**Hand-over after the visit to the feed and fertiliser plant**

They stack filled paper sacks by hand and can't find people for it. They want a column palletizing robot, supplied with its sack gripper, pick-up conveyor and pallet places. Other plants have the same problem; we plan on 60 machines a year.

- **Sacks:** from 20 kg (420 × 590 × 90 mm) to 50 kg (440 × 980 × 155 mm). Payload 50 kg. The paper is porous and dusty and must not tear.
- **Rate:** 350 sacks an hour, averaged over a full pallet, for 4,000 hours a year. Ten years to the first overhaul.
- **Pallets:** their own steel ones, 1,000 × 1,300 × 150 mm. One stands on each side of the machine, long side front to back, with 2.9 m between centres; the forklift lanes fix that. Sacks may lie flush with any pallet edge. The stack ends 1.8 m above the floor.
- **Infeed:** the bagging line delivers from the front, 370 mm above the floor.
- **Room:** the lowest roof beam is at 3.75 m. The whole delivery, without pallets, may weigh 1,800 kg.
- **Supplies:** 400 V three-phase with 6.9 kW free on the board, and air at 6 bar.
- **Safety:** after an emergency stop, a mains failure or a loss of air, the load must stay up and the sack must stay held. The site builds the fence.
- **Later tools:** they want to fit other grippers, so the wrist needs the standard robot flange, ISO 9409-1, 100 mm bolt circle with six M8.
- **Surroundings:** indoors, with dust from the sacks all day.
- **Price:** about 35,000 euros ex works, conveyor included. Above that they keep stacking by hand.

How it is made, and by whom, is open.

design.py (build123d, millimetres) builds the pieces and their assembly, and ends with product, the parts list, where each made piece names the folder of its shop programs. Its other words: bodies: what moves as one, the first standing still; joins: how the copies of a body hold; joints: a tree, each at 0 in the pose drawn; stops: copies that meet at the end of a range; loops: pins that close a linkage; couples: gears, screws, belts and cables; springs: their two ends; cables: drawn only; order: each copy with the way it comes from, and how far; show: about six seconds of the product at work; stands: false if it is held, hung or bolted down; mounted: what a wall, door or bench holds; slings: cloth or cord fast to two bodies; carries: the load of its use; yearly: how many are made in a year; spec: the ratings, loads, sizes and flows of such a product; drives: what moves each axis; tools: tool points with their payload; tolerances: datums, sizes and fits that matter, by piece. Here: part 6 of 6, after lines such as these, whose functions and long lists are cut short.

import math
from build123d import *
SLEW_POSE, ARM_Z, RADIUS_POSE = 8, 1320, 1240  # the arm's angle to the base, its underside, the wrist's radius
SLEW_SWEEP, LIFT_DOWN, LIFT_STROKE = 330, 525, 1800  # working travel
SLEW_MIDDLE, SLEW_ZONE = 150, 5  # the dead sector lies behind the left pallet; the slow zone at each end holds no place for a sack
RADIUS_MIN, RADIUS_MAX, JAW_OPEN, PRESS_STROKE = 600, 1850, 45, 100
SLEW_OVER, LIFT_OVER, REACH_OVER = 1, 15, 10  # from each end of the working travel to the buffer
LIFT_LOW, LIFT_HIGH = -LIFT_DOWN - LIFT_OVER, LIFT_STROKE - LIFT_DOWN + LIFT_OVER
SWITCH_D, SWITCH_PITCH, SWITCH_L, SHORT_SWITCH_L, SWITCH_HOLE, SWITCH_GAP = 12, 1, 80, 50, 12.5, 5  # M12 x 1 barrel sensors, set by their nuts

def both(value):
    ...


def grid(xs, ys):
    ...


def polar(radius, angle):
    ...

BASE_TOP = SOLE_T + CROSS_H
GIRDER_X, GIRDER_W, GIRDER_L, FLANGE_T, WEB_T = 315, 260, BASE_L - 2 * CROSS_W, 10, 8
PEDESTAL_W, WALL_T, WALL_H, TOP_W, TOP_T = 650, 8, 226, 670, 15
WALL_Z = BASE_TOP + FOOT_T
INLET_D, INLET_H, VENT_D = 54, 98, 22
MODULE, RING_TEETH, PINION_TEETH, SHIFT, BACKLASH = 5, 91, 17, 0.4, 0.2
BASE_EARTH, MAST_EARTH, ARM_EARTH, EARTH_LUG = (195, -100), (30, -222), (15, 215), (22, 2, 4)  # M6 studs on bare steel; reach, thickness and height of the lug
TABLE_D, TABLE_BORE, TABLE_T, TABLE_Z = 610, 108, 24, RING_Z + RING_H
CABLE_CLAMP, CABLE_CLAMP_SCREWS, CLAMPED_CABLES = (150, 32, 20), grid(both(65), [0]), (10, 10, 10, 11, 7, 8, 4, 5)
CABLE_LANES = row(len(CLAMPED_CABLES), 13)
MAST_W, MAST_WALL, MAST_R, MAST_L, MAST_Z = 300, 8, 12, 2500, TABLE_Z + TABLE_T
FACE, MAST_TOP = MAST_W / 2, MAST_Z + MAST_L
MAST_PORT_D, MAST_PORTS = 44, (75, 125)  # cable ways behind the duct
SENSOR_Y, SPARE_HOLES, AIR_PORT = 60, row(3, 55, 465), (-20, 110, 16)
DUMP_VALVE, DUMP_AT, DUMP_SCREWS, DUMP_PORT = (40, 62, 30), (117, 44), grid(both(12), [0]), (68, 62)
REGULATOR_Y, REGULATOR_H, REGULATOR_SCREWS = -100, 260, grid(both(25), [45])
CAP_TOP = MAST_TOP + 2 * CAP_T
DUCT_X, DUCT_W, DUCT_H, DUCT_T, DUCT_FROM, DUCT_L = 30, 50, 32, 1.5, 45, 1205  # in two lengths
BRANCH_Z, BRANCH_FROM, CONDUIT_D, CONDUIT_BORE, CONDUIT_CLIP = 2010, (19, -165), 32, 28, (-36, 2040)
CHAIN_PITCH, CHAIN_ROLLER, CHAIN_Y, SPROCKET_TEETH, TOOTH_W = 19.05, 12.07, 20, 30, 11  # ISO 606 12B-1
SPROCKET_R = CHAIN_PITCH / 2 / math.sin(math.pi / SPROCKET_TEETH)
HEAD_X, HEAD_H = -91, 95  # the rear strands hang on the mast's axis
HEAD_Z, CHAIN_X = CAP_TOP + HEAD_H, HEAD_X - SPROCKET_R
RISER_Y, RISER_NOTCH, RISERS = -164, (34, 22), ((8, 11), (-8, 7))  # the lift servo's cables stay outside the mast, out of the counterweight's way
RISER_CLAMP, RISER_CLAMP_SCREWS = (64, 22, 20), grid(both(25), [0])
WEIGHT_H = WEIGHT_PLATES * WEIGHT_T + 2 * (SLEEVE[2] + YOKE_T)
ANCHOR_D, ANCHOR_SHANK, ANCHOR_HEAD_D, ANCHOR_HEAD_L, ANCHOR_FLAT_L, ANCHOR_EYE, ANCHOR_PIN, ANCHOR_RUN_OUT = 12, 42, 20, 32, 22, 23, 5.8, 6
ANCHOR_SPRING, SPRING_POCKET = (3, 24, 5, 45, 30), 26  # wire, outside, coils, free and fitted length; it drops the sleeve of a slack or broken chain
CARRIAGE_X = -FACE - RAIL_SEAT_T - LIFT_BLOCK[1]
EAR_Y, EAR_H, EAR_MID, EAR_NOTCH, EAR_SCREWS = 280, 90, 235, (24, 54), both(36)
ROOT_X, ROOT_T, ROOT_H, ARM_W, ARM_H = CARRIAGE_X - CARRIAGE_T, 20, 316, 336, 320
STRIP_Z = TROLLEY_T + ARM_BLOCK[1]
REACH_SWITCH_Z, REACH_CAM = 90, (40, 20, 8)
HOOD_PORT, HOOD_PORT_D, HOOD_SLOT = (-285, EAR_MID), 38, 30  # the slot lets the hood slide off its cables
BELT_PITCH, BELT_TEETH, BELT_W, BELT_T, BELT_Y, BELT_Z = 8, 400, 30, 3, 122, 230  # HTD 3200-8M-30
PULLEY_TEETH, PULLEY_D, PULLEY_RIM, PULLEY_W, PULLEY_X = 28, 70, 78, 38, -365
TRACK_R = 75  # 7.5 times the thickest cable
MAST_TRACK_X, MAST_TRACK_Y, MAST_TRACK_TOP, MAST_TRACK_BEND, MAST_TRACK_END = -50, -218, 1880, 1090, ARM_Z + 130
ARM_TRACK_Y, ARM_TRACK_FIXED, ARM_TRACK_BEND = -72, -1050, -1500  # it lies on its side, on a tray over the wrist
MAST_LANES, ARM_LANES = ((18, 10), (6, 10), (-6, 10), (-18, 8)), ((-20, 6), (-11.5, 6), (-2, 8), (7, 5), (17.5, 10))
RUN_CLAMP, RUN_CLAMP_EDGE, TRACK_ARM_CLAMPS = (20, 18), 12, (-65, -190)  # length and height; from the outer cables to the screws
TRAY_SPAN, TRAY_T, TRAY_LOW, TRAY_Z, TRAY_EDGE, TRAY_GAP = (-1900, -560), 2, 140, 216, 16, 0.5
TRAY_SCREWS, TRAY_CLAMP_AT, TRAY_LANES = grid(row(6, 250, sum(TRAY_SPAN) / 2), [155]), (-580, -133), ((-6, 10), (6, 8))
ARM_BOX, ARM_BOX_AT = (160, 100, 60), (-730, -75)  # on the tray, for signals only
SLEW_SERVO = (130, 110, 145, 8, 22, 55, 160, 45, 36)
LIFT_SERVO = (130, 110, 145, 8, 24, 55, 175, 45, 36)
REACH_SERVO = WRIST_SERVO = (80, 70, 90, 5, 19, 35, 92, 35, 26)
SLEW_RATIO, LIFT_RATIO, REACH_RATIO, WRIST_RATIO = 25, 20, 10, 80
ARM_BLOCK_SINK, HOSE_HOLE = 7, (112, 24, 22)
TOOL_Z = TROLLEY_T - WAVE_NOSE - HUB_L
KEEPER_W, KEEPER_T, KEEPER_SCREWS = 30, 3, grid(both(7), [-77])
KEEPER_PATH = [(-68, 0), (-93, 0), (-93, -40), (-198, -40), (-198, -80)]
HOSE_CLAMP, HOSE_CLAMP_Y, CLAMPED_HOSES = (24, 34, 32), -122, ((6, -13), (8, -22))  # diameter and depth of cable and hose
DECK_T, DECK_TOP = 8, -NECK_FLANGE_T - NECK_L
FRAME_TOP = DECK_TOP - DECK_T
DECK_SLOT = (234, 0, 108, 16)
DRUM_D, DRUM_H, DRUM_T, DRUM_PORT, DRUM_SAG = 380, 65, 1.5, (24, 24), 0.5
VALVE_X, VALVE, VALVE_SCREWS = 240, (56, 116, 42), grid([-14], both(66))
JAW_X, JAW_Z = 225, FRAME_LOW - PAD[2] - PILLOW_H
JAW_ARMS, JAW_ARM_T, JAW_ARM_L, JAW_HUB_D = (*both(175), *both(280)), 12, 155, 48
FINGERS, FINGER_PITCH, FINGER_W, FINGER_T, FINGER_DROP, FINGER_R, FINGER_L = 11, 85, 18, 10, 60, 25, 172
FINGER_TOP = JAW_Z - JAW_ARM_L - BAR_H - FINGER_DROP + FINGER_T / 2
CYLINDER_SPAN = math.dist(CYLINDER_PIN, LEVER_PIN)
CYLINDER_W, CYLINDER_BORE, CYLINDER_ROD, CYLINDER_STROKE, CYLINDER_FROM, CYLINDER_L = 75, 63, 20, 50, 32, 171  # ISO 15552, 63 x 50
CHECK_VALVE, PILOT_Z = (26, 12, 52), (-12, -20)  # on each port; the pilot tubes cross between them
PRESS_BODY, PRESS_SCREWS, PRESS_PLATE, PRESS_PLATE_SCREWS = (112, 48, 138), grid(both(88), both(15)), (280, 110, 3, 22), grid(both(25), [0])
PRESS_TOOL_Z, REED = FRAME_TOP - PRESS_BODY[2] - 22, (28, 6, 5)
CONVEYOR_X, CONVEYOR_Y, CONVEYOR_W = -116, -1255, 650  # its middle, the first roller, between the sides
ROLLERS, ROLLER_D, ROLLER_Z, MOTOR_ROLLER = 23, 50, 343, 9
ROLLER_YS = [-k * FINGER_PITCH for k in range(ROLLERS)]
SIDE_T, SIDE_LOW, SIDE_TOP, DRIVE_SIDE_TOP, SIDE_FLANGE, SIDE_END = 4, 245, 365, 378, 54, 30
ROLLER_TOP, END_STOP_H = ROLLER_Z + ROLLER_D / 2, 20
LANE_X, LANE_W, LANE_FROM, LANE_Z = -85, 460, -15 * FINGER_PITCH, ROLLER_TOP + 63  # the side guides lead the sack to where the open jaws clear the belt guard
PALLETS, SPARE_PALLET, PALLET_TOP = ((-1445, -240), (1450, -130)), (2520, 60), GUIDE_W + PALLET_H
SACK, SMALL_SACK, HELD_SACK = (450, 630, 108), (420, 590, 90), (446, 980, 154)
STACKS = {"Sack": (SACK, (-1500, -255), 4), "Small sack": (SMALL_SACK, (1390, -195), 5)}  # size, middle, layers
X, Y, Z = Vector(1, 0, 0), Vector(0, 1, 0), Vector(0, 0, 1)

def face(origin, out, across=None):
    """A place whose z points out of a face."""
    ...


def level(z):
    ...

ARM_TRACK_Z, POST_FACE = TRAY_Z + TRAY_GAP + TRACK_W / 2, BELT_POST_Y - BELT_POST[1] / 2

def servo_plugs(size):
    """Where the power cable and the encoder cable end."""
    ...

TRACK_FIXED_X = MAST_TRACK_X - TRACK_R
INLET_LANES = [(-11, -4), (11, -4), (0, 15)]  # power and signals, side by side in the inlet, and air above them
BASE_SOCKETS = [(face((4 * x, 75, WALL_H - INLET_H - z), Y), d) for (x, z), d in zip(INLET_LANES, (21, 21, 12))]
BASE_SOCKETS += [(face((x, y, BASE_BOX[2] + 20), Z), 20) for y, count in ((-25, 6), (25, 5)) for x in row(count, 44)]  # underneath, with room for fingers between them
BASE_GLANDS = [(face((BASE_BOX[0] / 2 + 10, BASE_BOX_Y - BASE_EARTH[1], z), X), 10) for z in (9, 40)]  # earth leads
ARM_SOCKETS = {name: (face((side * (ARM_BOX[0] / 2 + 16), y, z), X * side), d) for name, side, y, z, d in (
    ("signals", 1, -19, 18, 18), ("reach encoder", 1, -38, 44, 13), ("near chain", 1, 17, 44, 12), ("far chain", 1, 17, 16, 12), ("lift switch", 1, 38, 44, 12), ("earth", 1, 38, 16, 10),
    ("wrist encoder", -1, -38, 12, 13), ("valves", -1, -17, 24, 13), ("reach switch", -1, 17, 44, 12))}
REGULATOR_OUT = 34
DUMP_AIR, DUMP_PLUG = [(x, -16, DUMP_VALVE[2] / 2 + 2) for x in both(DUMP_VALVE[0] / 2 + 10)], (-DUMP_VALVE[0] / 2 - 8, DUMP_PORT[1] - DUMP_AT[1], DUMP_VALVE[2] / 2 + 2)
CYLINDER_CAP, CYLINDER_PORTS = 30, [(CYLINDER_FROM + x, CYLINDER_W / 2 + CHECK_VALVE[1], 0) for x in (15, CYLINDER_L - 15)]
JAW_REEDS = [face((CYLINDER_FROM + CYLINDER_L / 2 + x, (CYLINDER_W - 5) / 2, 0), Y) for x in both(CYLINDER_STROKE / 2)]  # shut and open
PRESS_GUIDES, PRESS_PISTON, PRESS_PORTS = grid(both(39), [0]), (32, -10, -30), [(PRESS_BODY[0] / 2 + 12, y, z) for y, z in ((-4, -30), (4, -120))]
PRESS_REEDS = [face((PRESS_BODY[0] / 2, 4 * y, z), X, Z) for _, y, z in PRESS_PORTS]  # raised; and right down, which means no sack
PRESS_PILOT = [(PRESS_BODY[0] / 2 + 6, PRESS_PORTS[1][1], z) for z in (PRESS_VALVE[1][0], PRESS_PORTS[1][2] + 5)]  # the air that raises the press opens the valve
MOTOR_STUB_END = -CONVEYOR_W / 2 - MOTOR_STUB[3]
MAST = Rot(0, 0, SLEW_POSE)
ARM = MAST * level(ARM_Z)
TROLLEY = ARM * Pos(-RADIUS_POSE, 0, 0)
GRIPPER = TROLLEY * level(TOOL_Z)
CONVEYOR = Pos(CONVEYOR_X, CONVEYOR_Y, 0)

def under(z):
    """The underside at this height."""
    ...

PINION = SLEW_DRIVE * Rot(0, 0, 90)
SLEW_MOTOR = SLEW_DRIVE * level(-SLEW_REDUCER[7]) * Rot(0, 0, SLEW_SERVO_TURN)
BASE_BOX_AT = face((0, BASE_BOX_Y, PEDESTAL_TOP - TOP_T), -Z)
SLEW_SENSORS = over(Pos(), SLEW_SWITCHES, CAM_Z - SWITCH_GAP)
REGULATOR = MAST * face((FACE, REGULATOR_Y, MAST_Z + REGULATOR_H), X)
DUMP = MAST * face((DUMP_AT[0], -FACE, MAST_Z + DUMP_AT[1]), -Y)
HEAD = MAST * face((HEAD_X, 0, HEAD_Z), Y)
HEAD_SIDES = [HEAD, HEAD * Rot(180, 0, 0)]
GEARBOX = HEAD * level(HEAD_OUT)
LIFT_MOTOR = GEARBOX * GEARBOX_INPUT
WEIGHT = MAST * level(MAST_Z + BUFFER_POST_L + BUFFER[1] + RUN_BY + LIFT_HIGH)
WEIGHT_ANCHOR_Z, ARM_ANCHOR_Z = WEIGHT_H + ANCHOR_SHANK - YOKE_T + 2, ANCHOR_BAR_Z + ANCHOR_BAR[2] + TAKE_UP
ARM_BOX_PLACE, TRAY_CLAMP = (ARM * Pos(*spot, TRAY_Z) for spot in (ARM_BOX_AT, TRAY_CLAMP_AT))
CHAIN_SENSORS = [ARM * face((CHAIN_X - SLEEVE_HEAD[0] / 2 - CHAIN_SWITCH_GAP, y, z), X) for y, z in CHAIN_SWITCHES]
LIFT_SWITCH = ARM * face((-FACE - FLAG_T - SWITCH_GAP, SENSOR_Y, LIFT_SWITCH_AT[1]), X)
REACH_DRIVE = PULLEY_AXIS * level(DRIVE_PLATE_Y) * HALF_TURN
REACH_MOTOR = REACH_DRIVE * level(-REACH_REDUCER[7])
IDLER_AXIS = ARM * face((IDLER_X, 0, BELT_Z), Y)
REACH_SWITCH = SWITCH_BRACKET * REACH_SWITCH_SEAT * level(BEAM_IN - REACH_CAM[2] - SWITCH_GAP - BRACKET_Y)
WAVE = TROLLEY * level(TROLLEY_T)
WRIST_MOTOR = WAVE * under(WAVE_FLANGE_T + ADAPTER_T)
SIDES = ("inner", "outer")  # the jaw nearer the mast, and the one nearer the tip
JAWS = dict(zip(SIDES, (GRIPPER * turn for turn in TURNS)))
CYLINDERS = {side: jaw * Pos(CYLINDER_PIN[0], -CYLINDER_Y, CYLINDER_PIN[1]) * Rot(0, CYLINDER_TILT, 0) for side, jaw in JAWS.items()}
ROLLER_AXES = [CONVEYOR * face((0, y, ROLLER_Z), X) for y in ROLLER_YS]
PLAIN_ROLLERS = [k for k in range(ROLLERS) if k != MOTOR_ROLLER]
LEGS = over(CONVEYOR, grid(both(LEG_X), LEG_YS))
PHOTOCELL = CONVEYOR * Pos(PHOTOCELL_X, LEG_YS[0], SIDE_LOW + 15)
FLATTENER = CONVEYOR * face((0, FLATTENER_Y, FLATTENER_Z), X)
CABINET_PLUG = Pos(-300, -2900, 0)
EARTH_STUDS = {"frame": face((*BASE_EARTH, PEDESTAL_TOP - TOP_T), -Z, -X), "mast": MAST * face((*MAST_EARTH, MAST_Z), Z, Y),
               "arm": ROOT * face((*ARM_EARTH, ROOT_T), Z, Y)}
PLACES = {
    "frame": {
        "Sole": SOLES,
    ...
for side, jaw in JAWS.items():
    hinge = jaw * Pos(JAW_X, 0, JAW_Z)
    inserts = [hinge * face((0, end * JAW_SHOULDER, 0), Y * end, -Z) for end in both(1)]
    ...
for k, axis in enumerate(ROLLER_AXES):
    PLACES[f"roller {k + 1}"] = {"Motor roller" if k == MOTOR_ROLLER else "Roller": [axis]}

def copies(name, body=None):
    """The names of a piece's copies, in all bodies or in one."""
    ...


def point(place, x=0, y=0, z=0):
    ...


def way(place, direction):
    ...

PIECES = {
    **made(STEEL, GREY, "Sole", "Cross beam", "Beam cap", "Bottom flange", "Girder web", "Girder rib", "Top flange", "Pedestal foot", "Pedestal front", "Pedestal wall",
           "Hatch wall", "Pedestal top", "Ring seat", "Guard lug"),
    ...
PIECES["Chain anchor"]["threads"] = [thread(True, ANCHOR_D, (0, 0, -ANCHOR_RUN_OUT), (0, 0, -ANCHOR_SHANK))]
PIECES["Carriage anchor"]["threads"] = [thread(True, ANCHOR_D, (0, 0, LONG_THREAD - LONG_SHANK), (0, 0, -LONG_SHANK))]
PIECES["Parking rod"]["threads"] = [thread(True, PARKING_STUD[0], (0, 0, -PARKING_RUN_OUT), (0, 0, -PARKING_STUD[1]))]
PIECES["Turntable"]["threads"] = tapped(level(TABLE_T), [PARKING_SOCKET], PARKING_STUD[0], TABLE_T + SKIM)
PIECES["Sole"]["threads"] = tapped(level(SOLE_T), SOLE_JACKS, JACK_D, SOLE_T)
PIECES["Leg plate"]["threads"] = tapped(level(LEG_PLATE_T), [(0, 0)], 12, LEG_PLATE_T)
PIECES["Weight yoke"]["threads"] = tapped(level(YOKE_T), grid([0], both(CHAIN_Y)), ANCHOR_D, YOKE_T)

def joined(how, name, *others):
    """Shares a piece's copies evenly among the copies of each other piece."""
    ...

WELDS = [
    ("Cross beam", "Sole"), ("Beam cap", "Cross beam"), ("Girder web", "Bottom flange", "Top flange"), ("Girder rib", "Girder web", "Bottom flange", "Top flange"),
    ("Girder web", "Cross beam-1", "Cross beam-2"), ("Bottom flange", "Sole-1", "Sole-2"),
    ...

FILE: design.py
JOINS = [
    *(join for weld in WELDS for join in joined("weld", *weld)),
    *joined("press", "Head inner ring", "Head shaft"), *joined("press", "Idler outer ring", "Idler pulley"),
    *joined("press", "Root dowel", "Carriage"), *joined("press", "Tool dowel", "Wrist hub"), *joined("press", "Post dowel", "Trolley"),
    *joined("press", "Cheek dowel", "Mast cap"), *([dowel, cheek, "press"] for dowel, cheek in zip(copies("Cheek dowel"), 2 * copies("Head cheek")[::-1])),
    *([dowel, host, "press"] for body, host in (("frame", "Ring seat-1"), ("mast", "Turntable-1")) for dowel in copies("Ring dowel", body)),
    *joined("press", "Slew dowel", "Slew plate", "Pedestal top"), *joined("press", "Inspection plug", "Mast"), *joined("press", "Grease plug", "Turntable"),
    *joined("press", "Drive stud", "Near hood"),
    *([bush, host, "press"] for bush, host in zip(copies("Eye bush"), sorted(2 * copies("Lug boss")) + copies("Jaw lever"))),
    # The brackets' pivots clip into the last links
    *joined("linked", "Mast cable chain", "Chain end"), *joined("linked", "Arm cable chain", "Arm chain end"),
    *joined("glue", "Bellows", "Bellows top frame", "Bellows foot frame"), *joined("glue", "Stand pad", "Motor stand"),
    *joined("rests", "Guide beam", "Pallet-1")[:2], *joined("rests", "Guide beam", "Pallet-2")[2:],
    *([sack, below, "rests"] for n, name in enumerate(STACKS, 1) for sack, below in zip(copies(name), [f"Pallet-{n}"] * 4 + copies(name))),
]


# ---------------------------------------------------------------- axes
def joint(name, kind, on, moves, place, axis, span=None):
    return {"name": name, "type": kind, "on": on, "moves": moves, "at": point(place), "axis": way(place, axis), **({"range": list(span)} if span else {})}


def geared(follows, drive, ratio, *between, **how):
    return {"follows": follows, "drive": drive, "ratio": ratio, "between": [f"{name}-1" for name in between], **how}


# The ranges run from buffer to buffer; the controller keeps to the working travel inside them,
# and under a radius of 750 it holds the sack across the arm, clear of the mast.
SLEW_RANGE = [SLEW_MIDDLE - SLEW_POSE + angle for angle in both(SLEW_SWEEP / 2 + SLEW_OVER)]
REACH_RANGE = (RADIUS_MIN - REACH_OVER - RADIUS_POSE, RADIUS_MAX + REACH_OVER - RADIUS_POSE)
RELEASE, DROP = 260, 175  # how far the open gripper ends above a sack; the sack's fall, at which the opening fingers pass over its neighbours

JOINTS = [
    joint("slew", "hinge", "frame", "mast", level(TABLE_Z), Z, SLEW_RANGE),
    joint("lift", "slide", "mast", "arm", ARM * Pos(CARRIAGE_X, 0, ARM_H / 2), Z, (LIFT_LOW, LIFT_HIGH)),
    joint("reach", "slide", "arm", "trolley", TROLLEY * level(STRIP_Z), -X, REACH_RANGE),
    joint("wrist", "hinge", "trolley", "gripper", GRIPPER, Z, both(180)),
    *(joint(f"{side} jaw", "hinge", "gripper", f"{side} jaw", jaw * Pos(JAW_X, 0, JAW_Z), -Y, (0, JAW_OPEN)) for side, jaw in JAWS.items()),
    joint("press", "slide", "gripper", "press", GRIPPER * level(PRESS_TOOL_Z), -Z, (0, PRESS_STROKE)),
    *(joint(f"{side} cylinder", "hinge", "gripper", f"{side} cylinder", place, Y, both(3)) for side, place in CYLINDERS.items()),
    *(joint(f"{side} rod", "slide", f"{side} cylinder", f"{side} rod", place * Pos(CYLINDER_FROM + CYLINDER_L, 0, 0), X, (0, CYLINDER_STROKE)) for side, place in CYLINDERS.items()),
    # The sack only lies on the fingers, and falls when they open
    {**joint("sack", "slide", "gripper", "sack", GRIPPER * level(FINGER_TOP), -Z, (0, RELEASE)), "loose": True, "after": {f"{side} jaw": JAW_OPEN for side in SIDES}},
    joint("counterweight", "slide", "mast", "counterweight", WEIGHT * level(WEIGHT_H / 2), Z, (-LIFT_HIGH, -LIFT_LOW)),
    joint("slew pinion", "hinge", "frame", "slew pinion", PINION, Z),
    joint("slew rotor", "hinge", "frame", "slew rotor", SLEW_MOTOR, Z),
    joint("head shaft", "hinge", "mast", "head shaft", HEAD, Z),
    joint("lift rotor", "hinge", "mast", "lift rotor", LIFT_MOTOR, Z),
    joint("drive pulley", "hinge", "arm", "drive pulley", REACH_DRIVE, Z),
    joint("reach rotor", "hinge", "arm", "reach rotor", REACH_MOTOR, Z),
    joint("idler", "hinge", "arm", "idler", IDLER_AXIS * level(BELT_Y), Z),
    joint("wrist rotor", "hinge", "trolley", "wrist rotor", WAVE, Z),
    joint("flattener", "hinge", "frame", "flattener", FLATTENER * level(LANE_X), Z),
    *(joint(f"roller {k + 1}", "hinge", "frame", f"roller {k + 1}", axis, -Z) for k, axis in enumerate(ROLLER_AXES)),
]


def roller(k):
    return "Motor roller-1" if k == MOTOR_ROLLER else f"Roller-{PLAIN_ROLLERS.index(k) + 1}"


COUPLES = [
    geared("slew pinion", "slew", RING_TEETH / PINION_TEETH, "Slew pinion", "Slewing inner ring"),
    geared("slew rotor", "slew pinion", SLEW_RATIO, "Slew sun", "Slew carrier", unit=True),
    {"follows": "head shaft", "drive": "lift", "ratio": 360 / (SPROCKET_TEETH * CHAIN_PITCH), "cable": True},
    {"follows": "counterweight", "drive": "lift", "ratio": -1, "cable": True},
    geared("lift rotor", "head shaft", LIFT_RATIO, "Lift worm", "Lift worm wheel", unit=True),
    geared("drive pulley", "reach", 360 / (PULLEY_TEETH * BELT_PITCH), "Drive pulley", "Belt clamp", belt="Reach belt-1"),
    {"follows": "idler", "drive": "drive pulley", "between": ["Idler pulley-1", "Drive pulley-1"], "belt": "Reach belt-1"},
    geared("reach rotor", "drive pulley", REACH_RATIO, "Reach sun", "Reach carrier", unit=True),
    geared("wrist rotor", "wrist", -WRIST_RATIO, "Wave generator", "Flexspline", unit=True),
    *({"follows": f"roller {k + 1}", "drive": f"roller {j + 1}", "between": [roller(k), roller(j)], "belt": f"Roller belt-{min(j, k) + 1}"}
      for k in sorted(PLAIN_ROLLERS, key=lambda k: abs(k - MOTOR_ROLLER)) for j in [k + (1 if k < MOTOR_ROLLER else -1)]),
]
DRIVES = [  # each servo drive limits its peak to what the gearing is rated for
    {"joint": "slew", "by": ["Slew servo-1", "Slew rotor-1"], "rated": 1300, "peak": 2000, "speed": 90, "brake": True},  # 11 N m x 134 x 0.9
    {"joint": "lift", "by": ["Lift servo-1", "Lift rotor-1"], "rated": 2750, "peak": 4000, "speed": 950, "brake": True},  # 14.3 N m x 20 x 0.88 / 91 mm
    {"joint": "reach", "by": ["Reach servo-1", "Reach rotor-1"], "rated": 620, "peak": 1200, "speed": 1100, "brake": True},  # 2.4 N m x 10 x 0.92 / 35.7 mm; the peak is limited for the wrist's bearing
    {"joint": "wrist", "by": ["Wrist servo-1", "Wrist rotor-1"], "rated": 120, "peak": 300, "speed": 200, "brake": True},  # 2.4 N m x 80 x 0.63
    *({"joint": f"{side} jaw", "by": [f"Jaw cylinder-{k}", f"Jaw rod-{k}"], "rated": 92, "peak": 108, "speed": 150} for k, side in enumerate(SIDES, 1)),  # 1680 N at 6 bar, on 66 mm
    {"joint": "press", "by": ["Press cylinder-1", "Press slide-1"], "rated": 120, "peak": 160, "speed": 200},  # at 2 bar, so that it does not force the jaws open
    {"joint": f"roller {MOTOR_ROLLER + 1}", "by": ["Roller motor-1", "Motor roller-1"], "rated": 2.2, "peak": 5, "speed": 1150},
]


# ---------------------------------------------------------------- cables and hoses
def cable(d, *corners, finish="black rubber", bend=3.2):
    """Runs straight from corner to corner, each (body, place, x, y, z), with a round bend at each; a sixth item is that bend's radius."""
    points = [Vector(point(*corner[1:5])) for corner in corners]
    ways = [(b - a).normalized() for a, b in zip(points, points[1:])]
    through = [(corners[0][0], points[0], ways[0])]
    for (body, *rest), spot, before, after in zip(corners[1:], points[1:], ways, ways[1:]):
        reach = (rest[4] if len(rest) > 4 else bend * d) * math.tan(math.radians(before.get_angle(after)) / 2)
        if (spot - before * reach - through[-1][1]).dot(before) > 2 and reach > 1:
            through.append((body, spot - before * reach, before))
        through.append((body, spot + after * reach, after))
    through.append((corners[-1][0], points[-1], ways[-1]))
    return {"d": d, "finish": finish, "through": [[body, point(Pos(spot)), way(Pos(), heading)] for body, spot, heading in through]}


def on(body, place, *corners):
    return [(body, place, *corner) for corner in corners]


def plugged(body, socket, straight):
    """The socket's mouth, and the first corner in front of it."""
    return on(body, socket, (0, 0, 0), (0, 0, straight))


def servo_plug(body, motor, size, which, straight):
    return plugged(body, motor * face(servo_plugs(size)[which], X), straight)[::-1]


def floor_run(k, d):
    """From the base box over the front beam and under the conveyor to the cabinet."""
    x, z = INLET_LANES[k]
    lane, low = 1.8 * x, d / 2 + 0.5
    return plugged("frame", BASE_BOX_AT * BASE_SOCKETS[k][0], 18) + on(
        "frame", Pos(), (x, 22 - PEDESTAL_W / 2, WALL_Z + INLET_H + z), (x, -50 - PEDESTAL_W / 2, WALL_Z + INLET_H + z),
        (lane - 15, -510, 225 + z), (lane - 30, -700, 205 + z), (lane - 45, -880, BASE_TOP + 4 + low), (lane - 60, -1110, BASE_TOP + 4 + low),
        (lane - 110, -1210, low), (lane - 170, -1450, low), (lane - 150, -1750, low), (lane - 200, -2090, low), (lane - 285, -2400, low),
        (lane - 300, -2750, low)) + on("frame", CABINET_PLUG, (lane, 60, 20), (lane, 0, 20))


def to_cabinet(x, y, lane):
    return on("frame", Pos(), (x, y, 3), (lane - 290, -2420, 3), (lane - 300, -2750, 3)) + on("frame", CABINET_PLUG, (lane, 60, 20), (lane, 0, 20))


def from_base(k, z):
    """Down from a socket under the base box, to that height."""
    socket = BASE_BOX_AT * BASE_SOCKETS[len(INLET_LANES) + k][0]
    return plugged("frame", socket, socket.position.Z - z)


def up_the_centre(k, height, low=60):
    """A metre of torsion cable hangs between the girders and rises through the slewing ring; it is laid untwisted at mid-sweep."""
    lane = CABLE_LANES[k]
    return on("frame", Pos(), (lane, -5, low)) + on("mast", MAST, (lane, 0, TABLE_Z - CABLE_CLAMP[2]), (lane, 0, MAST_Z + height))


def into_duct(k, port, x, y, below):
    z = MAST_Z + MAST_PORTS[port] - below
    return from_base(k, 60) + up_the_centre(k, z - MAST_Z) + on("mast", MAST, (x, -90, z), (x, y, z))


def drift(start, end, height):
    """Changes its lane in the duct, over 100 mm from that height."""
    return on("mast", MAST, (*start, MAST_Z + height), (*end, MAST_Z + height + 100))


def to_lift_servo(lane, which):
    """Out of the duct's top, through the notch in the cap and its clamp."""
    x, plug = DUCT_X + RISERS[which][0], servo_plug("mast", LIFT_MOTOR, LIFT_SERVO, which, 0)[-1]
    px, py, _ = point(MAST.inverse() * plug[1])
    return drift(lane, (x, RISER_Y), MAST_L - 200) + on("mast", MAST, (x, RISER_Y, CAP_TOP + RISER_CLAMP[2] + 42 + 18 * which), (px, py, CAP_TOP + 28)) + [plug]


def through_mast_chain(k, lane, side, up, over_y, *across_duct):
    """From the duct through the conduit and the cable chain, along the track arm, into the hood and over the reach servo; side and up are its place in the conduit."""
    across, _ = MAST_LANES[k]
    y, z, moving, run = MAST_TRACK_Y + across, EAR_MID + across, MAST_TRACK_X + TRACK_R, RUN_CLAMP[1] / 2 - EAR_Y
    heading = Vector(TRACK_FIXED_X - BRANCH_FROM[0], MAST_TRACK_Y - BRANCH_FROM[1]).normalized()
    corner = Vector(TRACK_FIXED_X, MAST_TRACK_Y, BRANCH_Z) + heading.cross(Z) * side + (heading + Z) * up
    port_x, port_z = HOOD_PORT[0] + math.copysign(6, across), HOOD_PORT[1] + 6 * (-1) ** k
    return [*on("mast", MAST, *((*spot, corner.Z) for spot in (lane, *across_duct)), (*corner, TRACK_R + up), (corner.X, corner.Y, BRANCH_Z - TRACK_R - 10), (TRACK_FIXED_X, y, MAST_TRACK_TOP + 8),
                (TRACK_FIXED_X, y, MAST_TRACK_BEND - TRACK_R, TRACK_R), (moving, y, MAST_TRACK_BEND - TRACK_R, TRACK_R)),
            *on("arm", ARM, (moving, y, z), (TRACK_ARM_CLAMPS[0] + 35, run, z), (port_x, run, z), (port_x, -205, port_z), (port_x, -150, port_z), (port_x, over_y, OVER_SERVO))]


def at_arm_box(name, straight=30):
    return plugged("arm", ARM_BOX_PLACE * ARM_SOCKETS[name][0], straight)


def to_arm_box(y, name):
    """From over the reach servo."""
    return on("arm", ARM, (PAST_SERVO, y, OVER_SERVO)) + at_arm_box(name, 50)[::-1]


def from_root(sensor, length, x, y):
    """From a switch on the carriage, up behind the reach servo."""
    rear = point(ARM.inverse() * sensor, z=-length)
    return on("arm", ARM, rear, (x, *rear[1:]), (x, y, 180), (x, y, OVER_SERVO))


def past_arm_box(y, k):
    """From over the reach servo through the clamp on the tray."""
    lane, z = TRAY_CLAMP_AT[1] + TRAY_LANES[k][0], TRAY_Z + RUN_CLAMP[1] / 2
    return on("arm", ARM, (PAST_SERVO, y, OVER_SERVO), (TRAY_CLAMP_AT[0] + 30, lane, z), (TRAY_CLAMP_AT[0] - 30, lane, z), (ARM_BOX_AT[0] + 60, lane - 8, z + 30 - 12 * k))


def through_arm_chain(k, x, y):
    """Through the cable chain to the trolley, and there round the tray's edge, at that x and y."""
    z, bend, (fixed, moving) = ARM_TRACK_Z + ARM_LANES[k][0], ARM_TRACK_BEND - TRACK_R, (ARM_TRACK_Y + v for v in both(TRACK_R))
    return [*on("arm", ARM, (ARM_TRACK_FIXED + 40, fixed, z), (bend, fixed, z, TRACK_R), (bend, moving, z, TRACK_R)), *on("trolley", TROLLEY, (x, moving, z), (x, y, z))]


def to_valves(k, lying):
    """Down through the trolley to the clamp on the keeper, then coiled on the drum's floor, the cable bound on the hose; the coil takes half a turn each way."""
    x, y, z = HOSE_HOLE[0] + 8 * k - 4.5, HOSE_HOLE[1], KEEPER_PATH[2][1] - KEEPER_T + CLAMPED_HOSES[k][1]
    port = DECK_TOP + DRUM_PORT[0] + 5 - 9 * k
    turns = [(*polar(128 + 2.6 * n, -90 - 45 * n), max(TOOL_Z + DECK_TOP + lying, z - 14 * (n - 1)), 100) for n in range(1, 21)]
    return [*on("trolley", TROLLEY, (x, y, 110 - 20 * k), (x, y, z), (x + 4, -55, z), (55, HOSE_CLAMP_Y, z), (-55, HOSE_CLAMP_Y, z), *turns[1:4]), *on("gripper", TROLLEY, *turns[4:]),
            *on("gripper", GRIPPER, (*polar(178, 52), port), (148, 0, port), (VALVE_X - VALVE[0] / 2, 0, port))]


def from_valves(lane, shift=0):
    return on("gripper", GRIPPER, (DECK_SLOT[0] + shift, lane, DECK_TOP), (DECK_SLOT[0] + shift, lane, FRAME_TOP - 30 - shift))


def to_jaw(side, port, lane, shift=0):
    x, _, z = point(GRIPPER.inverse() * CYLINDERS[side], *port)
    return from_valves(lane, shift) + on("gripper", GRIPPER, (x, lane, FRAME_TOP - 30 - shift), (x, lane, z)) + on(f"{side} cylinder", CYLINDERS[side], port)


def pilot_tube(side, z):
    """Each check valve is opened by the air that goes to the other."""
    ends = [(x + way_in * CHECK_VALVE[0] / 2, y - CHECK_VALVE[1] / 2, z) for (x, y, _), way_in in zip(CYLINDER_PORTS, (1, -1))]
    return on(f"{side} cylinder", CYLINDERS[side], *ends)


def to_press(port):
    _, y, z = port
    return from_valves(y) + on("gripper", GRIPPER * level(FRAME_TOP), *([(130, y, -30), (100, y, z)] if z < -30 else []), port)


def to_earth(body, straight):
    reach, _, height = EARTH_LUG
    return plugged(body, EARTH_STUDS[body] * face((reach, 0, height), X), straight)[::-1]


def lift_chain(y):
    """Roller chain ISO 606 12B-1, from the carriage over its sprocket to the counterweight."""
    over_the_top = [["mast", point(MAST, HEAD_X - u, y, HEAD_Z + v), way(MAST, Vector(v, 0, u) / SPROCKET_R)] for u, v in (polar(SPROCKET_R, a) for a in range(0, 181, 45))]
    return {"d": 12, "finish": "blackened steel", "through": [["arm", point(ARM, CHAIN_X, y, ARM_ANCHOR_Z + ANCHOR_HEAD_L), [0, 0, 1]], *over_the_top,
                                                              ["counterweight", point(WEIGHT, 0, y, WEIGHT_ANCHOR_Z + ANCHOR_HEAD_L), [0, 0, -1]]]}


POWER, ENCODER, AIR, EARTH = ({"finish": finish} for finish in ("orange rubber", "green rubber", "blue plastic", "yellow plastic"))
WRIST_LANE, REACH_LANE, AIR_LANE, SIGNAL_LANE, LIFT_LANE, ENCODER_LANE = ((DUCT_X + x, -FACE - y) for x, y in ((-10.5, 19.5), (-11, 7), (-18.5, 25.5), (18, 14), (11, 24.5), (10, 5.5)))
REGULATOR_Z, MOTOR_ROLLER_Y, DUMP_Y, DUMP_Z = MAST_Z + REGULATOR_H, ROLLER_YS[MOTOR_ROLLER], -FACE - DUMP_PLUG[2], MAST_Z + DUMP_AT[1] + DUMP_AIR[0][1]
OVER_SERVO, PAST_SERVO, WRIST_PLUG_Z = 296, PULLEY_X - 100, point(ARM.inverse() * WRIST_MOTOR, *servo_plugs(WRIST_SERVO)[0])[2]

# Supplies, all from the cabinet, which is left out; they come in at the cabinet plug and are shared out in the base box. The arm box parts only signals and 24 V.
#   400 V 3~ behind the isolator and a 16 A breaker: four servo drives with braking resistors. 24 V, 6 A fuse: brakes, valves, sensors. 48 V, 4 A fuse: roller driver.
#   Air, 6 bar: through a union in the base box to the shut-off and regulator, the dump valve and the valve island.
# Earth: a core in each power cable to its motor, and leads from the boxes to studs on pedestal, turntable and arm, so that no bearing carries it.
# Motors, each from its own drive by its own screened cable (rated / peak current, cores):
#   slew 6 / 18 A, 4 x 1.5 mm2; lift 8 / 24 A, 4 x 2.5 mm2; reach and wrist 1.6 / 5 A, 4 x 0.75 mm2, chain cable for 7.5 diameters;
#   motor roller 2 / 4 A, from the roller driver.
# Brakes, spring-applied on all four servos: 24 V, 1 A on slew and lift and 0.5 A on reach and wrist, each from its drive's brake output through the safety
#   relay, by a pair in its motor's power cable.
# Encoders: 5 V, a serial pair and the motor's PTC to their drives; those of reach and wrist share the arm's signal cable.
# Slew, lift and reach switches: 24 V PNP, normally closed, so that a broken lead reads as the end of the travel. The slew switches hold that axis to a quarter of
#   its speed in its last 5 degrees. The lift and reach switches see nothing in the working travel, and stop their drives between its end and the buffer.
# Chain switches: 24 V, in the stop circuit; a slack or broken lift chain lets its sleeve drop away from its switch: a 24 V PNP input of the controller.
# Valve island: 24 V and IO-Link, in the signal and valve cables. It takes the six reed switches and its pressure switch; no axis starts until the jaws report
#   shut or open, the press has stopped on a sack or is raised, and the air is above 5 bar.
# The stop buttons, on the cabinet and the pendant, open a two-channel safety relay, stop category 1: the drives brake at peak torque into their resistors (slew
#   0.5 s and 21 degrees at full reach and load, lift 80 mm, reach 65 mm); after 0.6 s its timed contacts take the torque off, open the mains contactor and
#   drop all four brakes. If the mains fail, the brakes drop at once: 1750 N m at the slew, 970 N at the trolley.
# The relay's instant contacts cut the 24 V of the dump valve and of the island's coils. All hoses then vent, and the check valves on the cylinders hold the jaws
#   where they are and a lowered press on its sack, as they do if a hose bursts. A raised press may sink by its own weight; for work on the gripper the shut-off is locked and their bleed buttons are pressed.
# The fence round the cell, with its door switch in the same circuit, belongs to the site.
CABLES = [
    *(lift_chain(y) for y in both(CHAIN_Y)),
    cable(18, *floor_run(0, 18)),  # power
    cable(18, *floor_run(1, 18)),  # signals
    cable(8, *floor_run(2, 8)),  # air
    cable(5, *plugged("frame", ROLLER_AXES[MOTOR_ROLLER] * under(MOTOR_STUB_END), 20),
          *on("frame", CONVEYOR, (MOTOR_STUB_END - 20, MOTOR_ROLLER_Y, SIDE_LOW - 20), (-215, MOTOR_ROLLER_Y + 40, SIDE_LOW - 20), (-150, -600, 110)),
          *to_cabinet(-235, -2000, -40)),  # motor roller
    cable(5, *plugged("frame", PHOTOCELL * under(-SWITCH_L), 30), *on("frame", CONVEYOR, (0, -250, 228), (-215, -880, 228), (-225, -965, 120)), *to_cabinet(-290, -2230, -33)),
    cable(10, *from_base(9, 190), *servo_plug("frame", SLEW_MOTOR, SLEW_SERVO, 0, 35), **POWER),
    cable(7, *from_base(8, 110), *servo_plug("frame", SLEW_MOTOR, SLEW_SERVO, 1, 30), **ENCODER),
    *(cable(5, *from_base(6 + k, 290 - 20 * k), *on("frame", Pos(), (-145, -140, 290 - 20 * k)), *plugged("frame", sensor * under(-SWITCH_L), 190)[::-1])
      for k, sensor in enumerate(SLEW_SENSORS)),
    cable(11, *into_duct(3, 0, *LIFT_LANE, 0), *to_lift_servo(LIFT_LANE, 0)),  # lift power
    cable(7, *into_duct(4, 1, *ENCODER_LANE, 8), *to_lift_servo(ENCODER_LANE, 1)),  # lift encoder
    cable(10, *into_duct(1, 1, *REACH_LANE, 9), *through_mast_chain(0, REACH_LANE, 5.5, -5.5, -80), *on("arm", ARM, (PAST_SERVO, -80, OVER_SERVO)),
          *servo_plug("arm", REACH_MOTOR, REACH_SERVO, 0, 36)),  # reach power
    cable(10, *into_duct(2, 1, DUCT_X, SIGNAL_LANE[1], 9), *drift((DUCT_X, SIGNAL_LANE[1]), SIGNAL_LANE, 165), *through_mast_chain(1, SIGNAL_LANE, 5.5, 5.5, -62, (DUCT_X - 23, SIGNAL_LANE[1])),
          *to_arm_box(-62, "signals")),  # the arm's signals
    cable(10, *into_duct(0, 0, *WRIST_LANE, 0), *through_mast_chain(2, WRIST_LANE, -5.5, 5.5, -112), *past_arm_box(-112, 0), *through_arm_chain(4, 167, 70),
          *on("trolley", TROLLEY, (167, 70, WRIST_PLUG_Z), (167, 0, WRIST_PLUG_Z)), *servo_plug("trolley", WRIST_MOTOR, WRIST_SERVO, 0, 0)[1:]),  # wrist power
    cable(8, *from_base(5, 60), *up_the_centre(5, AIR_PORT[1]), *on("mast", MAST, (FACE - 40, AIR_PORT[0], MAST_Z + AIR_PORT[1]),
          (FACE + REGULATOR_OUT, AIR_PORT[0], MAST_Z + AIR_PORT[1]), (FACE + REGULATOR_OUT, AIR_PORT[0], REGULATOR_Z)), *on("mast", REGULATOR, (38, 0, REGULATOR_OUT))),  # air to the regulator
    cable(8, *on("mast", REGULATOR, (-38, 0, REGULATOR_OUT)), *on("mast", MAST, (FACE + REGULATOR_OUT, DUMP_Y, REGULATOR_Z), (FACE + REGULATOR_OUT, DUMP_Y, DUMP_Z)),
          *on("mast", DUMP, DUMP_AIR[1])),  # air to the dump valve
    cable(8, *on("mast", DUMP, DUMP_AIR[0]), *on("mast", MAST, (DUCT_X + 40, DUMP_Y, DUMP_Z), (*AIR_LANE, DUMP_Z)), *through_mast_chain(3, AIR_LANE, -5.5, -5.5, -96),
          *past_arm_box(-96, 1), *through_arm_chain(2, 159, 58), *on("trolley", TROLLEY, (159, 58, 205), (159, 34, 150)), *to_valves(1, 4.1)),  # air to the valve island
    cable(5, *from_base(10, 45), *up_the_centre(7, DUMP_PORT[1], 45), *on("mast", MAST, (DUMP_PORT[0], -90, MAST_Z + DUMP_PORT[1]), (DUMP_PORT[0], DUMP_Y, MAST_Z + DUMP_PORT[1])),
          *on("mast", DUMP, DUMP_PLUG)),  # dump valve
    cable(6, *at_arm_box("reach encoder", 60), *on("arm", ARM, (PAST_SERVO - 20, -113, BELT_Z)), *servo_plug("arm", REACH_MOTOR, REACH_SERVO, 1, 22), **ENCODER),
    *(cable(5, *from_root(sensor, SHORT_SWITCH_L, -300, y), *to_arm_box(y, name)) for sensor, y, name in zip(CHAIN_SENSORS, (-48, -40), ("near chain", "far chain"))),
    cable(5, *from_root(LIFT_SWITCH, SWITCH_L, -300, -32), *to_arm_box(-32, "lift switch")),
    cable(6, *at_arm_box("wrist encoder"), *through_arm_chain(0, 139, 42), *on("trolley", TROLLEY, (139, 42, 180), (139, 0, 180), (100, 0, 180)),
          *servo_plug("trolley", WRIST_MOTOR, WRIST_SERVO, 1, 22), **ENCODER),
    cable(6, *at_arm_box("valves"), *through_arm_chain(1, 147, 42), *on("trolley", TROLLEY, (147, 42, 160)), *to_valves(0, 11.2)),  # valve island
    cable(5, *at_arm_box("reach switch"), *through_arm_chain(3, 167, 38), *on("trolley", TROLLEY, (167, 38, 185), (150, 8, REACH_SWITCH_Z)),
          *plugged("trolley", REACH_SWITCH * under(-SHORT_SWITCH_L), 25)[::-1]),
    *(cable(4, *pilot_tube(side, z), **AIR) for side in SIDES for z in PILOT_Z),
    *(cable(6, *to_jaw(side, port, way_out * lane), **AIR) for side, way_out in zip(SIDES, both(1)) for port, lane in zip(CYLINDER_PORTS, (32, 40))),
    *(cable(3, *to_jaw(side, point(seat, z=REED[2]), way_out * 49, shift)) for side, way_out in zip(SIDES, both(1)) for seat, shift in zip(JAW_REEDS, both(2))),
    *(cable(6, *to_press(port), **AIR) for port in PRESS_PORTS),
    cable(4, *on("gripper", GRIPPER * level(FRAME_TOP), *PRESS_PILOT), **AIR),  # opens the press's check valve
    *(cable(3, *to_press(point(seat, z=REED[2]))) for seat in PRESS_REEDS),
    cable(4, *plugged("frame", BASE_BOX_AT * BASE_GLANDS[0][0], 8), *to_earth("frame", 8), **EARTH),
    cable(4, *plugged("frame", BASE_BOX_AT * BASE_GLANDS[1][0], 30), *on("frame", Pos(), (170, BASE_EARTH[1], 60)), *up_the_centre(6, MAST_PORTS[0] - 13),
          *on("mast", MAST, *((DUCT_X, y, MAST_Z + z) for y, z in ((-90, MAST_PORTS[0] - 13), (-160, MAST_PORTS[0] - 13), (-160, EARTH_LUG[2])))), *to_earth("mast", 0)[1:], **EARTH),
    cable(4, *to_earth("arm", 12)[::-1], *on("arm", ARM, (-290, -22, OVER_SERVO)), *to_arm_box(-22, "earth"), **EARTH),
]


# ---------------------------------------------------------------- order of assembly
def step(*names, on=Pos(), come=Z, travel=120):
    return {"put": [copy for name in names for copy in (copies(name) if name in PIECES else [name])], "from": way(on, come), "travel": travel}


def along(*names, on=Pos(), path=()):
    return {"put": step(*names)["put"], "path": [way(on, move) for move in path]}


def laid_in(*names, how="threaded"):
    return {"put": step(*names)["put"], "in_place": how}


def singly(name, **how):
    return [step(copy, **how) for copy in copies(name)]

def axially(name, which=slice(None), travel=70):
    """Screws, nuts and pins come along their own axes; those that point one way go in together."""
    ways = {}
    for copy, place in list(zip(copies(name), (place for pieces in PLACES.values() for place in pieces.get(name, []))))[which]:
        ways.setdefault(tuple(way(place, Z)), []).append(copy)
    return [{"put": names, "from": list(direction), "travel": travel} for direction, names in ways.items()]


def round_corners(name, on, path):
    """Copies that come in under something, each along the path that its place (x, y) gives."""
    ways = {}
    for copy, place in zip(copies(name), (place for pieces in PLACES.values() for place in pieces.get(name, []))):
        ways.setdefault(tuple(tuple(move) for move in path(*point(on.inverse() * place)[:2])), []).append(copy)
    return [along(*names, on=on, path=[Vector(move) for move in moves]) for moves, names in ways.items()]


def sign(value):
    return math.copysign(1, value)


def group(name, *steps):
    return {"group": name, "steps": [s for item in steps for s in (item if isinstance(item, list) else [item])]}


def drive_parts(axis):
    return [f"{axis} {part}" for part in ("servo", "stator", "rotor", "encoder", "brake")]


def jaw_steps(k, side):
    jaw, body = JAWS[side], f"{side} jaw"
    arms, inserts = copies("Jaw arm", body), copies("Pillow insert", body)
    return [
        group(body, step(f"Jaw shaft-{k}"), step(f"Jaw lever-{k}", on=jaw, come=-Y, travel=260), axially("Eye bush", slice(k + 3, k + 4), 30),
              *(step(arm, on=jaw, come=Y * sign(y), travel=200) for arm, y in zip(arms, JAW_ARMS)),
              step(f"Finger bar-{k}", come=-Z), step(*copies("Finger", body), come=-Z),
              *(step(insert, f"Pillow block-{2 * k - 1 + n}", on=jaw, come=Y * (2 * n - 1), travel=60) for n, insert in enumerate(inserts)),
              axially("Insert set screw", slice(2 * k - 2, 2 * k), 20)),
        step(f"@{body}", come=-Z, travel=200),
    ]


ORDER = group(
    "all",
    # base
    step("Sole"), step("Cross beam", travel=300), axially("Beam cap"),
    *([group(f"girder {k}", step(f"Bottom flange-{k}"), step(f"Girder web-{k}", travel=300), step(*copies("Girder rib")[4 * k - 4:4 * k], travel=300), step(f"Top flange-{k}")),
       step(f"@girder {k}", travel=350)] for k in (1, 2)),
    *([group(f"jack {k}", step(f"Levelling screw-{k}"), step(f"Levelling nut-{k}", come=-Z)), step(f"@jack {k}")] for k in range(1, 5)),
    # pedestal and slew
    group("pedestal", step("Pedestal foot"), step("Pedestal front", travel=250), singly("Hatch wall", travel=250), step("Pedestal wall", travel=250), step("Pedestal top"),
          step("Ring seat"), step("Guard lug", "Stop post"), step("Post gusset"), axially("Ring dowel", slice(2)), step("Inlet grommet", come=-Y, travel=40), step("Slew switch"),
          axially("Sensor nut", slice(4)), step("Base box", come=-Z, travel=300), axially("Base box screw"), axially("Earth lug", slice(1)), axially("Earth screw", slice(1)),
          step("Slew plate"), axially("Slew plate washer"), axially("Slew plate screw"),
          step("Slew reducer", "Slew carrier", "Slew sun", come=-Z, travel=350), axially("Slew reducer screw"),
          step(*drive_parts("Slew"), come=-Z), axially("Slew servo screw"), axially("Hub set screw", slice(1))),
    step("@pedestal", travel=400), axially("Pedestal bolt"),
    round_corners("Pedestal nut", Pos(), lambda x, y: [Z * -35, X * sign(x) * 300] if abs(x) > GIRDER_X else [Z * -35, X * sign(x) * -110, Y * sign(y) * 150, Z * 400]),
    step("Slew pinion"), step("Pinion washer"), axially("Pinion screw"),
    step("Slewing outer ring", "Slewing inner ring", "Grease nipple"), axially("Outer ring screw"), axially("Slew dowel"),
    group("guard", step("Guard band"), step("Guard lid")), step("@guard"), axially("Guard screw"),
    # mast
    group("mast", step("Turntable"), step("Slew cam", come=-Z), step("Buffer post"), step("Mast"), step("Heel gusset", on=MAST, come=X), step("Toe gusset"),
          step("Rail seat", "Upper stop", on=MAST, come=-X), step("Track mount", on=MAST, come=-Y), step("Mast flange"), step("Flange rib", on=MAST, come=-Y),
          step("Lift rail", on=MAST, come=-X), axially("Lift rail screw"), axially("Home flag"), axially("Flag screw"),
          step("Lift buffer-1", travel=40), step(*copies("Lift buffer")[1:], travel=MAST_L), step(*copies("Ring dowel", "mast"), come=-Z),
          axially("Cable clamp"), axially("Cable clamp screw"), axially("Inspection plug", travel=40), axially("Mast grommet", travel=30), axially("Air grommet", travel=30)),
    step("@mast", travel=300), round_corners("Turntable screw", MAST, lambda x, y: [Z * 55, (X * sign(x) if abs(x) > FACE else Y * sign(y)) * 400]),
    axially("Earth lug", slice(1, 2)), axially("Earth screw", slice(1, 2)), step("Stop dog"), axially("Dog screw"), axially("Slew buffer", travel=30), axially("Grease plug", travel=30),
    axially("Parking rod"),
    *(step(*copies("Lift block")[k::2], travel=MAST_L) for k in range(2)), axially("Top buffer", travel=40),
    group("counterweight", step("Weight yoke-1"), step("Weight shoe-1"), axially("Shoe sleeve", slice(2)), singly("Weight plate"), step("Weight shoe-2"),
          axially("Shoe sleeve", slice(2, 4)), step("Weight yoke-2"), step("Tie rod", travel=480), axially("Tie rod nut"),
          *([group(f"anchor {k}", step(f"Chain anchor-{k}"), step(f"Anchor nut-{k}", come=-Z)), step(f"@anchor {k}")] for k in (1, 2))),
    step("@counterweight", travel=1250),
    group("head", group("head shaft", step("Head shaft"), axially("Sprocket key"), axially("Sprocket", travel=200),
                        *(step(f"Head inner ring-{k}", f"Head outer ring-{k}", on=side, travel=200) for k, side in enumerate(HEAD_SIDES, 1))),
          step("@head shaft"), *(step(f"Head cheek-{k}", on=side, travel=200) for k, side in enumerate(HEAD_SIDES, 1)),
          group("cap", step("Mast cap"), axially("Weight buffer", travel=30)), step("@cap", come=-Z),
          # The cheeks are set so that the shaft turns freely, screwed tight, and only then drilled and reamed through the cap for their dowels.
          axially("Cheek screw"), step("Cheek dowel", come=-Z), step("Head roof"), axially("Roof screw"), axially("Head front"), axially("Front screw"),
          axially("Bearing cover"), axially("Cover screw")),
    step("@head", travel=250), axially("Cap screw"), step("Riser clamp"), axially("Riser clamp screw"),
    axially("Reducer key"), step("Lift reducer", "Lift worm wheel", "Lift worm", on=GEARBOX, travel=160), axially("Lift reducer screw"),
    axially("Gearbox cover"), axially("Gearbox cover screw"), step("Motor stand"), axially("Stand screw"), step("Stand pad"),
    step(*drive_parts("Lift"), on=LIFT_MOTOR, come=-Z), axially("Lift servo screw"), axially("Hub set screw", slice(1, 2)),
    # carriage and arm
    group("carriage", step("Carriage"), step("Anchor bar", "Stop block", on=MAST, come=X), axially("Root dowel"), axially("Lift switch", travel=90),
          step("Carriage anchor", travel=200), step("Anchor spring", come=-Z), step("Anchor sleeve", come=-Z), axially("Anchor nut", slice(2, 4)), axially("Anchor nut", slice(4, 6)),
          step("Chain switch", on=MAST, come=-X), axially("Sensor nut", slice(6, 10))),
    step("@carriage", on=MAST, come=-X, travel=200), axially("Lift block screw"),
    group("arm", step("Root plate"), step("Arm beam", on=MAST, come=-X), step("End plate", on=MAST, come=-X), step("Rail strip", "Arm knee", "Arm tie", come=-Z, travel=150),
          axially("Hood lug"), step("Reach cam"), step("Drive plate", "Idler plate", travel=150), step("Jack lug"), step("Arm rail", come=-Z), axially("Arm rail screw"),
          along(*copies("Arm block")[:2], on=MAST, path=[X * 905, Z * -80]), along(*copies("Arm block")[2:], on=MAST, path=[X * 765, Z * -80]),
          group("trolley", step("Trolley"), axially("Trolley grommet", travel=30), axially("Trolley buffer"), axially("Post dowel"),
                step("Wrist gear", "Flexspline", "Wave generator"), step("Gear seal", travel=40), step("Motor adapter"), axially("Wrist gear screw"), step("Servo seal", travel=40),
                step(*drive_parts("Wrist")), axially("Wrist servo screw"), axially("Wave set screw"), axially("Key plug"),
                step("Wrist hub", come=-Z), axially("Hub screw"), step("Tool dowel", come=-Z),
                group("keeper", step("Hose keeper"), step("Hose clamp", come=-Z), axially("Hose clamp screw")), step("@keeper", come=-Z), axially("Keeper screw")),
          step("@trolley", come=-Z, travel=260), axially("Arm block screw")),
    step("@arm", on=MAST, come=-X, travel=200), axially("Root screw", travel=50), axially("Earth lug", slice(2, 3), 20), axially("Earth screw", slice(2, 3), 30),
    group("reach drive", step("Reach reducer", "Reach carrier", "Reach sun"), step(*drive_parts("Reach"), on=REACH_MOTOR, come=-Z), axially("Reach servo screw"),
          axially("Hub set screw", slice(2, 3))),
    along("@reach drive", on=MAST, path=[Y * -60, Z * 200]), axially("Reach reducer screw"), axially("Drive pulley"), axially("Pulley washer"), axially("Pulley screw"),
    group("idler", step("Idler pulley"), step("Idler inner ring-1", "Idler outer ring-1", on=IDLER_AXIS, come=-Z), axially("Idler spacer"),
          step("Idler inner ring-2", "Idler outer ring-2", on=IDLER_AXIS), step("Idler axle", on=IDLER_AXIS, come=-Z), axially("Axle washer"), axially("Axle screw")),
    step("@idler", on=IDLER_AXIS), axially("Clamping washer", travel=40), axially("Axle nut", travel=40), step("Jack nut", travel=60), axially("Jack screw"),
    group("belt post", step("Belt post"), step("Belt bracket"), step("Track bracket", on=MAST, come=-Y), step("Arm chain end-2", on=MAST, come=-Y), axially("Chain end screw", slice(6, 8))),
    step("@belt post", travel=280), axially("Belt bracket screw"), laid_in("Reach belt"), along("Belt clamp", on=MAST, path=[Z * 15, Y * 120]), axially("Clamp screw"),
    group("reach switch", step("Switch bracket"), axially("Reach switch"), axially("Sensor nut", slice(10, 12))),
    along("@reach switch", on=MAST, path=[Z * 10, X * 120, Z * 300]), axially("Switch bracket screw"),
    group("tray", step("Track tray"), step("Tray lug"), step("Arm chain end-1"), axially("Chain end screw", slice(4, 6)),
          step("Arm box"), axially("Arm box screw"), axially("Arm box nut"), step("Tray clamp"), axially("Tray clamp screw")),
    step("@tray", on=MAST, come=-Y, travel=250), axially("Tray screw"), laid_in("Arm cable chain", how="opened"),
    # gripper
    group("gripper", step("Frame side"), *(step(f"Frame end-{k}", on=jaw, come=-Y) for k, jaw in enumerate(JAWS.values(), 1)), step("Frame cross"),
          step("Bearing pad", "Cylinder lug", come=-Z), step("Lug boss", come=-Z), step("Deck"), step("Neck"), step("Neck flange"), step("Hose drum"), axially("Drum grommet", travel=20),
          *(step(bush, on=jaw, come=Y * y, travel=30) for bush, (jaw, y) in zip(copies("Eye bush", "gripper"), grid(JAWS.values(), both(1)))),
          step("Valve island"), axially("Valve screw"),
          *(jaw_steps(k, side) for k, side in enumerate(SIDES, 1)), axially("Pillow screw", travel=40),
          *([group(f"{side} cylinder", step(f"Jaw cylinder-{k}", f"Jaw rod-{k}", *copies("Jaw switch", f"{side} cylinder")),
                   step(*copies("Check valve", f"{side} cylinder"), on=CYLINDERS[side], come=Y, travel=30)),
             along(f"@{side} cylinder", on=JAWS[side], path=[Z * -70, X * -40, Y * -500])] for k, side in enumerate(SIDES, 1)),
          axially("Rear pin", travel=85), axially("Clevis pin", travel=45),
          *(step(clip, on=CYLINDERS[side], come=-X, travel=20) for side in SIDES for body in ("cylinder", "rod") for clip in copies("Pin clip", f"{side} {body}"))),
    step("@gripper", come=-Z, travel=100), axially("Tool screw", travel=110),
    along("Press cylinder", "Press slide", "Press switch", on=GRIPPER, path=[Z * -180, Y * -600]), axially("Press cylinder screw", travel=30),
    along("Press plate", on=GRIPPER, path=[Z * -70, Y * -600]), axially("Press plate screw", travel=30),
    # cable ways and covers
    axially("Hatch cover"), axially("Hatch screw"), axially("Hand cover"), axially("Hand cover screw"),
    axially("Air regulator"), axially("Regulator screw"), axially("Dump valve"), axially("Dump valve screw"),
    axially("Duct spacer"), axially("Lower duct"), axially("Upper duct"), axially("Duct screw"),
    step("Chain end-1", on=MAST, come=-X), axially("Chain end screw", slice(2)), step("Conduit", on=MAST, come=-Y), axially("Conduit screw"),
    group("towing arm", step("Track arm"), step("Chain end-2", on=MAST, come=-X, travel=60), axially("Chain end screw", slice(2, 4)),
          axially("Run clamp", travel=30), axially("Run clamp screw")),
    step("@towing arm", on=MAST, come=-Y), axially("Track arm screw"), laid_in("Mast cable chain", how="opened"),
    group("hood", step("Near hood"), step("Far hood", on=MAST, come=Y), step("Nose", on=MAST, come=-X), axially("Hood grommet", travel=30),
          axially("Rating plate"), axially("Drive stud")),
    along("@hood", on=MAST, path=[X * -120, Z * 350]), axially("Hood screw"),
    step("Bellows", "Bellows top frame", "Bellows foot frame", on=MAST, come=-X, travel=200), axially("Bellows top screw"), axially("Bellows foot screw"),
    # conveyor and pallet places
    group("conveyor", step("Conveyor leg"), step("Leg plate", come=-Z), step("Conveyor tie"), step("Comb side", "Drive side"), step("End stop", come=Y),
          axially("Side pad"), step("Guide post", "Roller upright"), axially("Post screw"), axially("Upright screw"), axially("Pad nut", travel=30),
          *([group(f"foot {k}", step(f"Levelling foot-{k}"), step(f"Foot nut-{k}")), step(f"@foot {k}", come=-Z)] for k in range(1, len(LEGS) + 1)),
          step("Photocell"), axially("Sensor nut", slice(4, 6)),
          *(step(roller(k), "Roller motor-1" if k == MOTOR_ROLLER else roller(k).replace("-", " axle-")) for k in range(ROLLERS)),
          laid_in("Roller belt"), axially("Roller screw"), axially("Roller nut"), step("Belt guard"), axially("Belt guard screw"),
          *([group(f"guide {k}", step(f"Side guide-{k}"), step(arm, come=X * side)), step(f"@guide {k}")] for k, arm, side in ((1, "Short guide arm", -1), (2, "Long guide arm", 1))),
          axially("Guide washer"), axially("Guide screw"), step("Flattening roller", "Flattening axle", travel=200), axially("Flattener washer"), axially("Flattener screw")),
    step("@conveyor", travel=300), step("Guide beam"), step("Cabinet plug"), step("Pallet", travel=60),
    *(along(*copies(name)[k:k + 4], path=[Z * 20, Y * -1500]) for name in STACKS for k in range(0, len(copies(name)), 4)),
    step("Held sack", on=GRIPPER, come=-Y, travel=1050),
)["steps"]


# ---------------------------------------------------------------- one cycle: pick at the conveyor, stack on the right pallet
def aim(x, y, z):
    """The axes' values that hold the sack's underside there, its length along y."""
    slew = math.degrees(math.atan2(-y, -x)) % 360 - SLEW_POSE
    return {"slew": slew, "reach": math.hypot(x, y) - RADIUS_POSE, "wrist": (90 - slew - SLEW_POSE) % 180 - 90, "lift": z - (ARM_Z + TOOL_Z + FINGER_TOP)}


def jaws(angle, press):
    return {**{f"{side} jaw": angle for side in SIDES}, "press": press}


PICK = aim(CONVEYOR_X + LANE_X, CONVEYOR_Y - FINGER_PITCH * FINGERS / 2, ROLLER_TOP)
PRESS_GAP = PRESS_TOOL_Z - PRESS_PLATE[2] - FINGER_TOP  # the raised plate over the fingers; it stalls on sacks from 80 to 170 thick
_, (STACK_X, STACK_Y), LAYERS = STACKS["Small sack"]
PLACE = aim(STACK_X - SMALL_SACK[0] / 2, STACK_Y, PALLET_TOP + LAYERS * SMALL_SACK[2] + DROP)
MOVES = [
    (1.1, {**PICK, "lift": -200, f"roller {MOTOR_ROLLER + 1}": 720, "flattener": -400}),
    (0.35, jaws(JAW_OPEN, 0)),
    (0.5, PICK),
    (0.4, jaws(0, PRESS_GAP - HELD_SACK[2])),
    (1.1, {"lift": 450}),
    (1.0, {**PLACE, "lift": 450}),
    (0.7, PLACE),
    (0.4, jaws(JAW_OPEN, 0)),
    (0.6, {"lift": PLACE["lift"] + RELEASE - DROP, "sack": RELEASE}),
]
SHOW, pose = [], {**jaws(0, 0), "sack": 0}
for seconds, move in MOVES:
    pose = {**pose, **{axis: round(value, 2) for axis, value in move.items()}}
    SHOW.append({"move": pose, "seconds": seconds})

product = {
    "name": "Column bag palletizing robot",
    "yearly": 60,
    "pieces": PIECES,
    "bodies": {body: [copy for name in pieces for copy in copies(name, body)] for body, pieces in PLACES.items()},
    "joins": JOINS,
    "joints": JOINTS,
    "couples": COUPLES,
    "loops": [{"between": [f"{side} rod", f"{side} jaw"], "at": point(place, CYLINDER_SPAN), "axis": way(place, Y)} for side, place in CYLINDERS.items()],
    "drives": DRIVES,
    "stops": [{"joint": axis, "at": at, "between": pair} for axis, at, *pair in (
        ("slew", SLEW_RANGE[0], "Stop dog-1", "Slew buffer-2"), ("slew", SLEW_RANGE[1], "Stop dog-1", "Slew buffer-1"),
        ("lift", LIFT_LOW, "Carriage-1", "Lift buffer-1"), ("lift", LIFT_HIGH, "Stop block-1", "Top buffer-1"),
        ("reach", REACH_RANGE[0], "Trolley buffer-3", "Arm tie-1"), ("reach", REACH_RANGE[1], "Trolley buffer-1", "End plate-1"))],
    "springs": [{"copy": copy, "from": ["arm", point(seat)], "to": ["arm", point(seat, z=ANCHOR_SPRING[4])]} for copy, seat in zip(copies("Anchor spring"), PLACES["arm"]["Anchor spring"])],
    "slings": [["Bellows-1", "mast", "arm"], ["Mast cable chain-1", "mast", "arm"], ["Arm cable chain-1", "arm", "trolley"]],
    # 50 kg of sack, which with the gripper makes 106 kg at the wrist.
    "tools": [{"on": "Wrist hub-1", "at": point(GRIPPER, z=FINGER_TOP + HELD_SACK[2] / 2), "payload_kg": 50}],
    "carries": [{"on": copies("Finger"), "newtons": 500}],
    "cables": CABLES,
    "order": ORDER,
    # These dowel holes are reamed through both pieces at assembly.
    "tolerances": {"together": [["Mast cap", "Head cheek"], ["Pedestal top", "Slew plate"]]},
    "show": SHOW,
    "stands": False,
    # Soles, guide beams and the conveyor's feet are anchored to the floor; the spare pallet only stands on it
    "mounted": [*copies("Sole"), *copies("Guide beam"), *copies("Levelling foot"), "Pallet-3"],
    # The mass is an estimate: 1250 kg for the robot with its base and gripper, 160 kg for conveyor and guide beams.
    "spec": {"grams": 1410000, "volts": 400, "watts": 6900, "mates": [["Wrist hub-1", "PCD 100"]]},
}
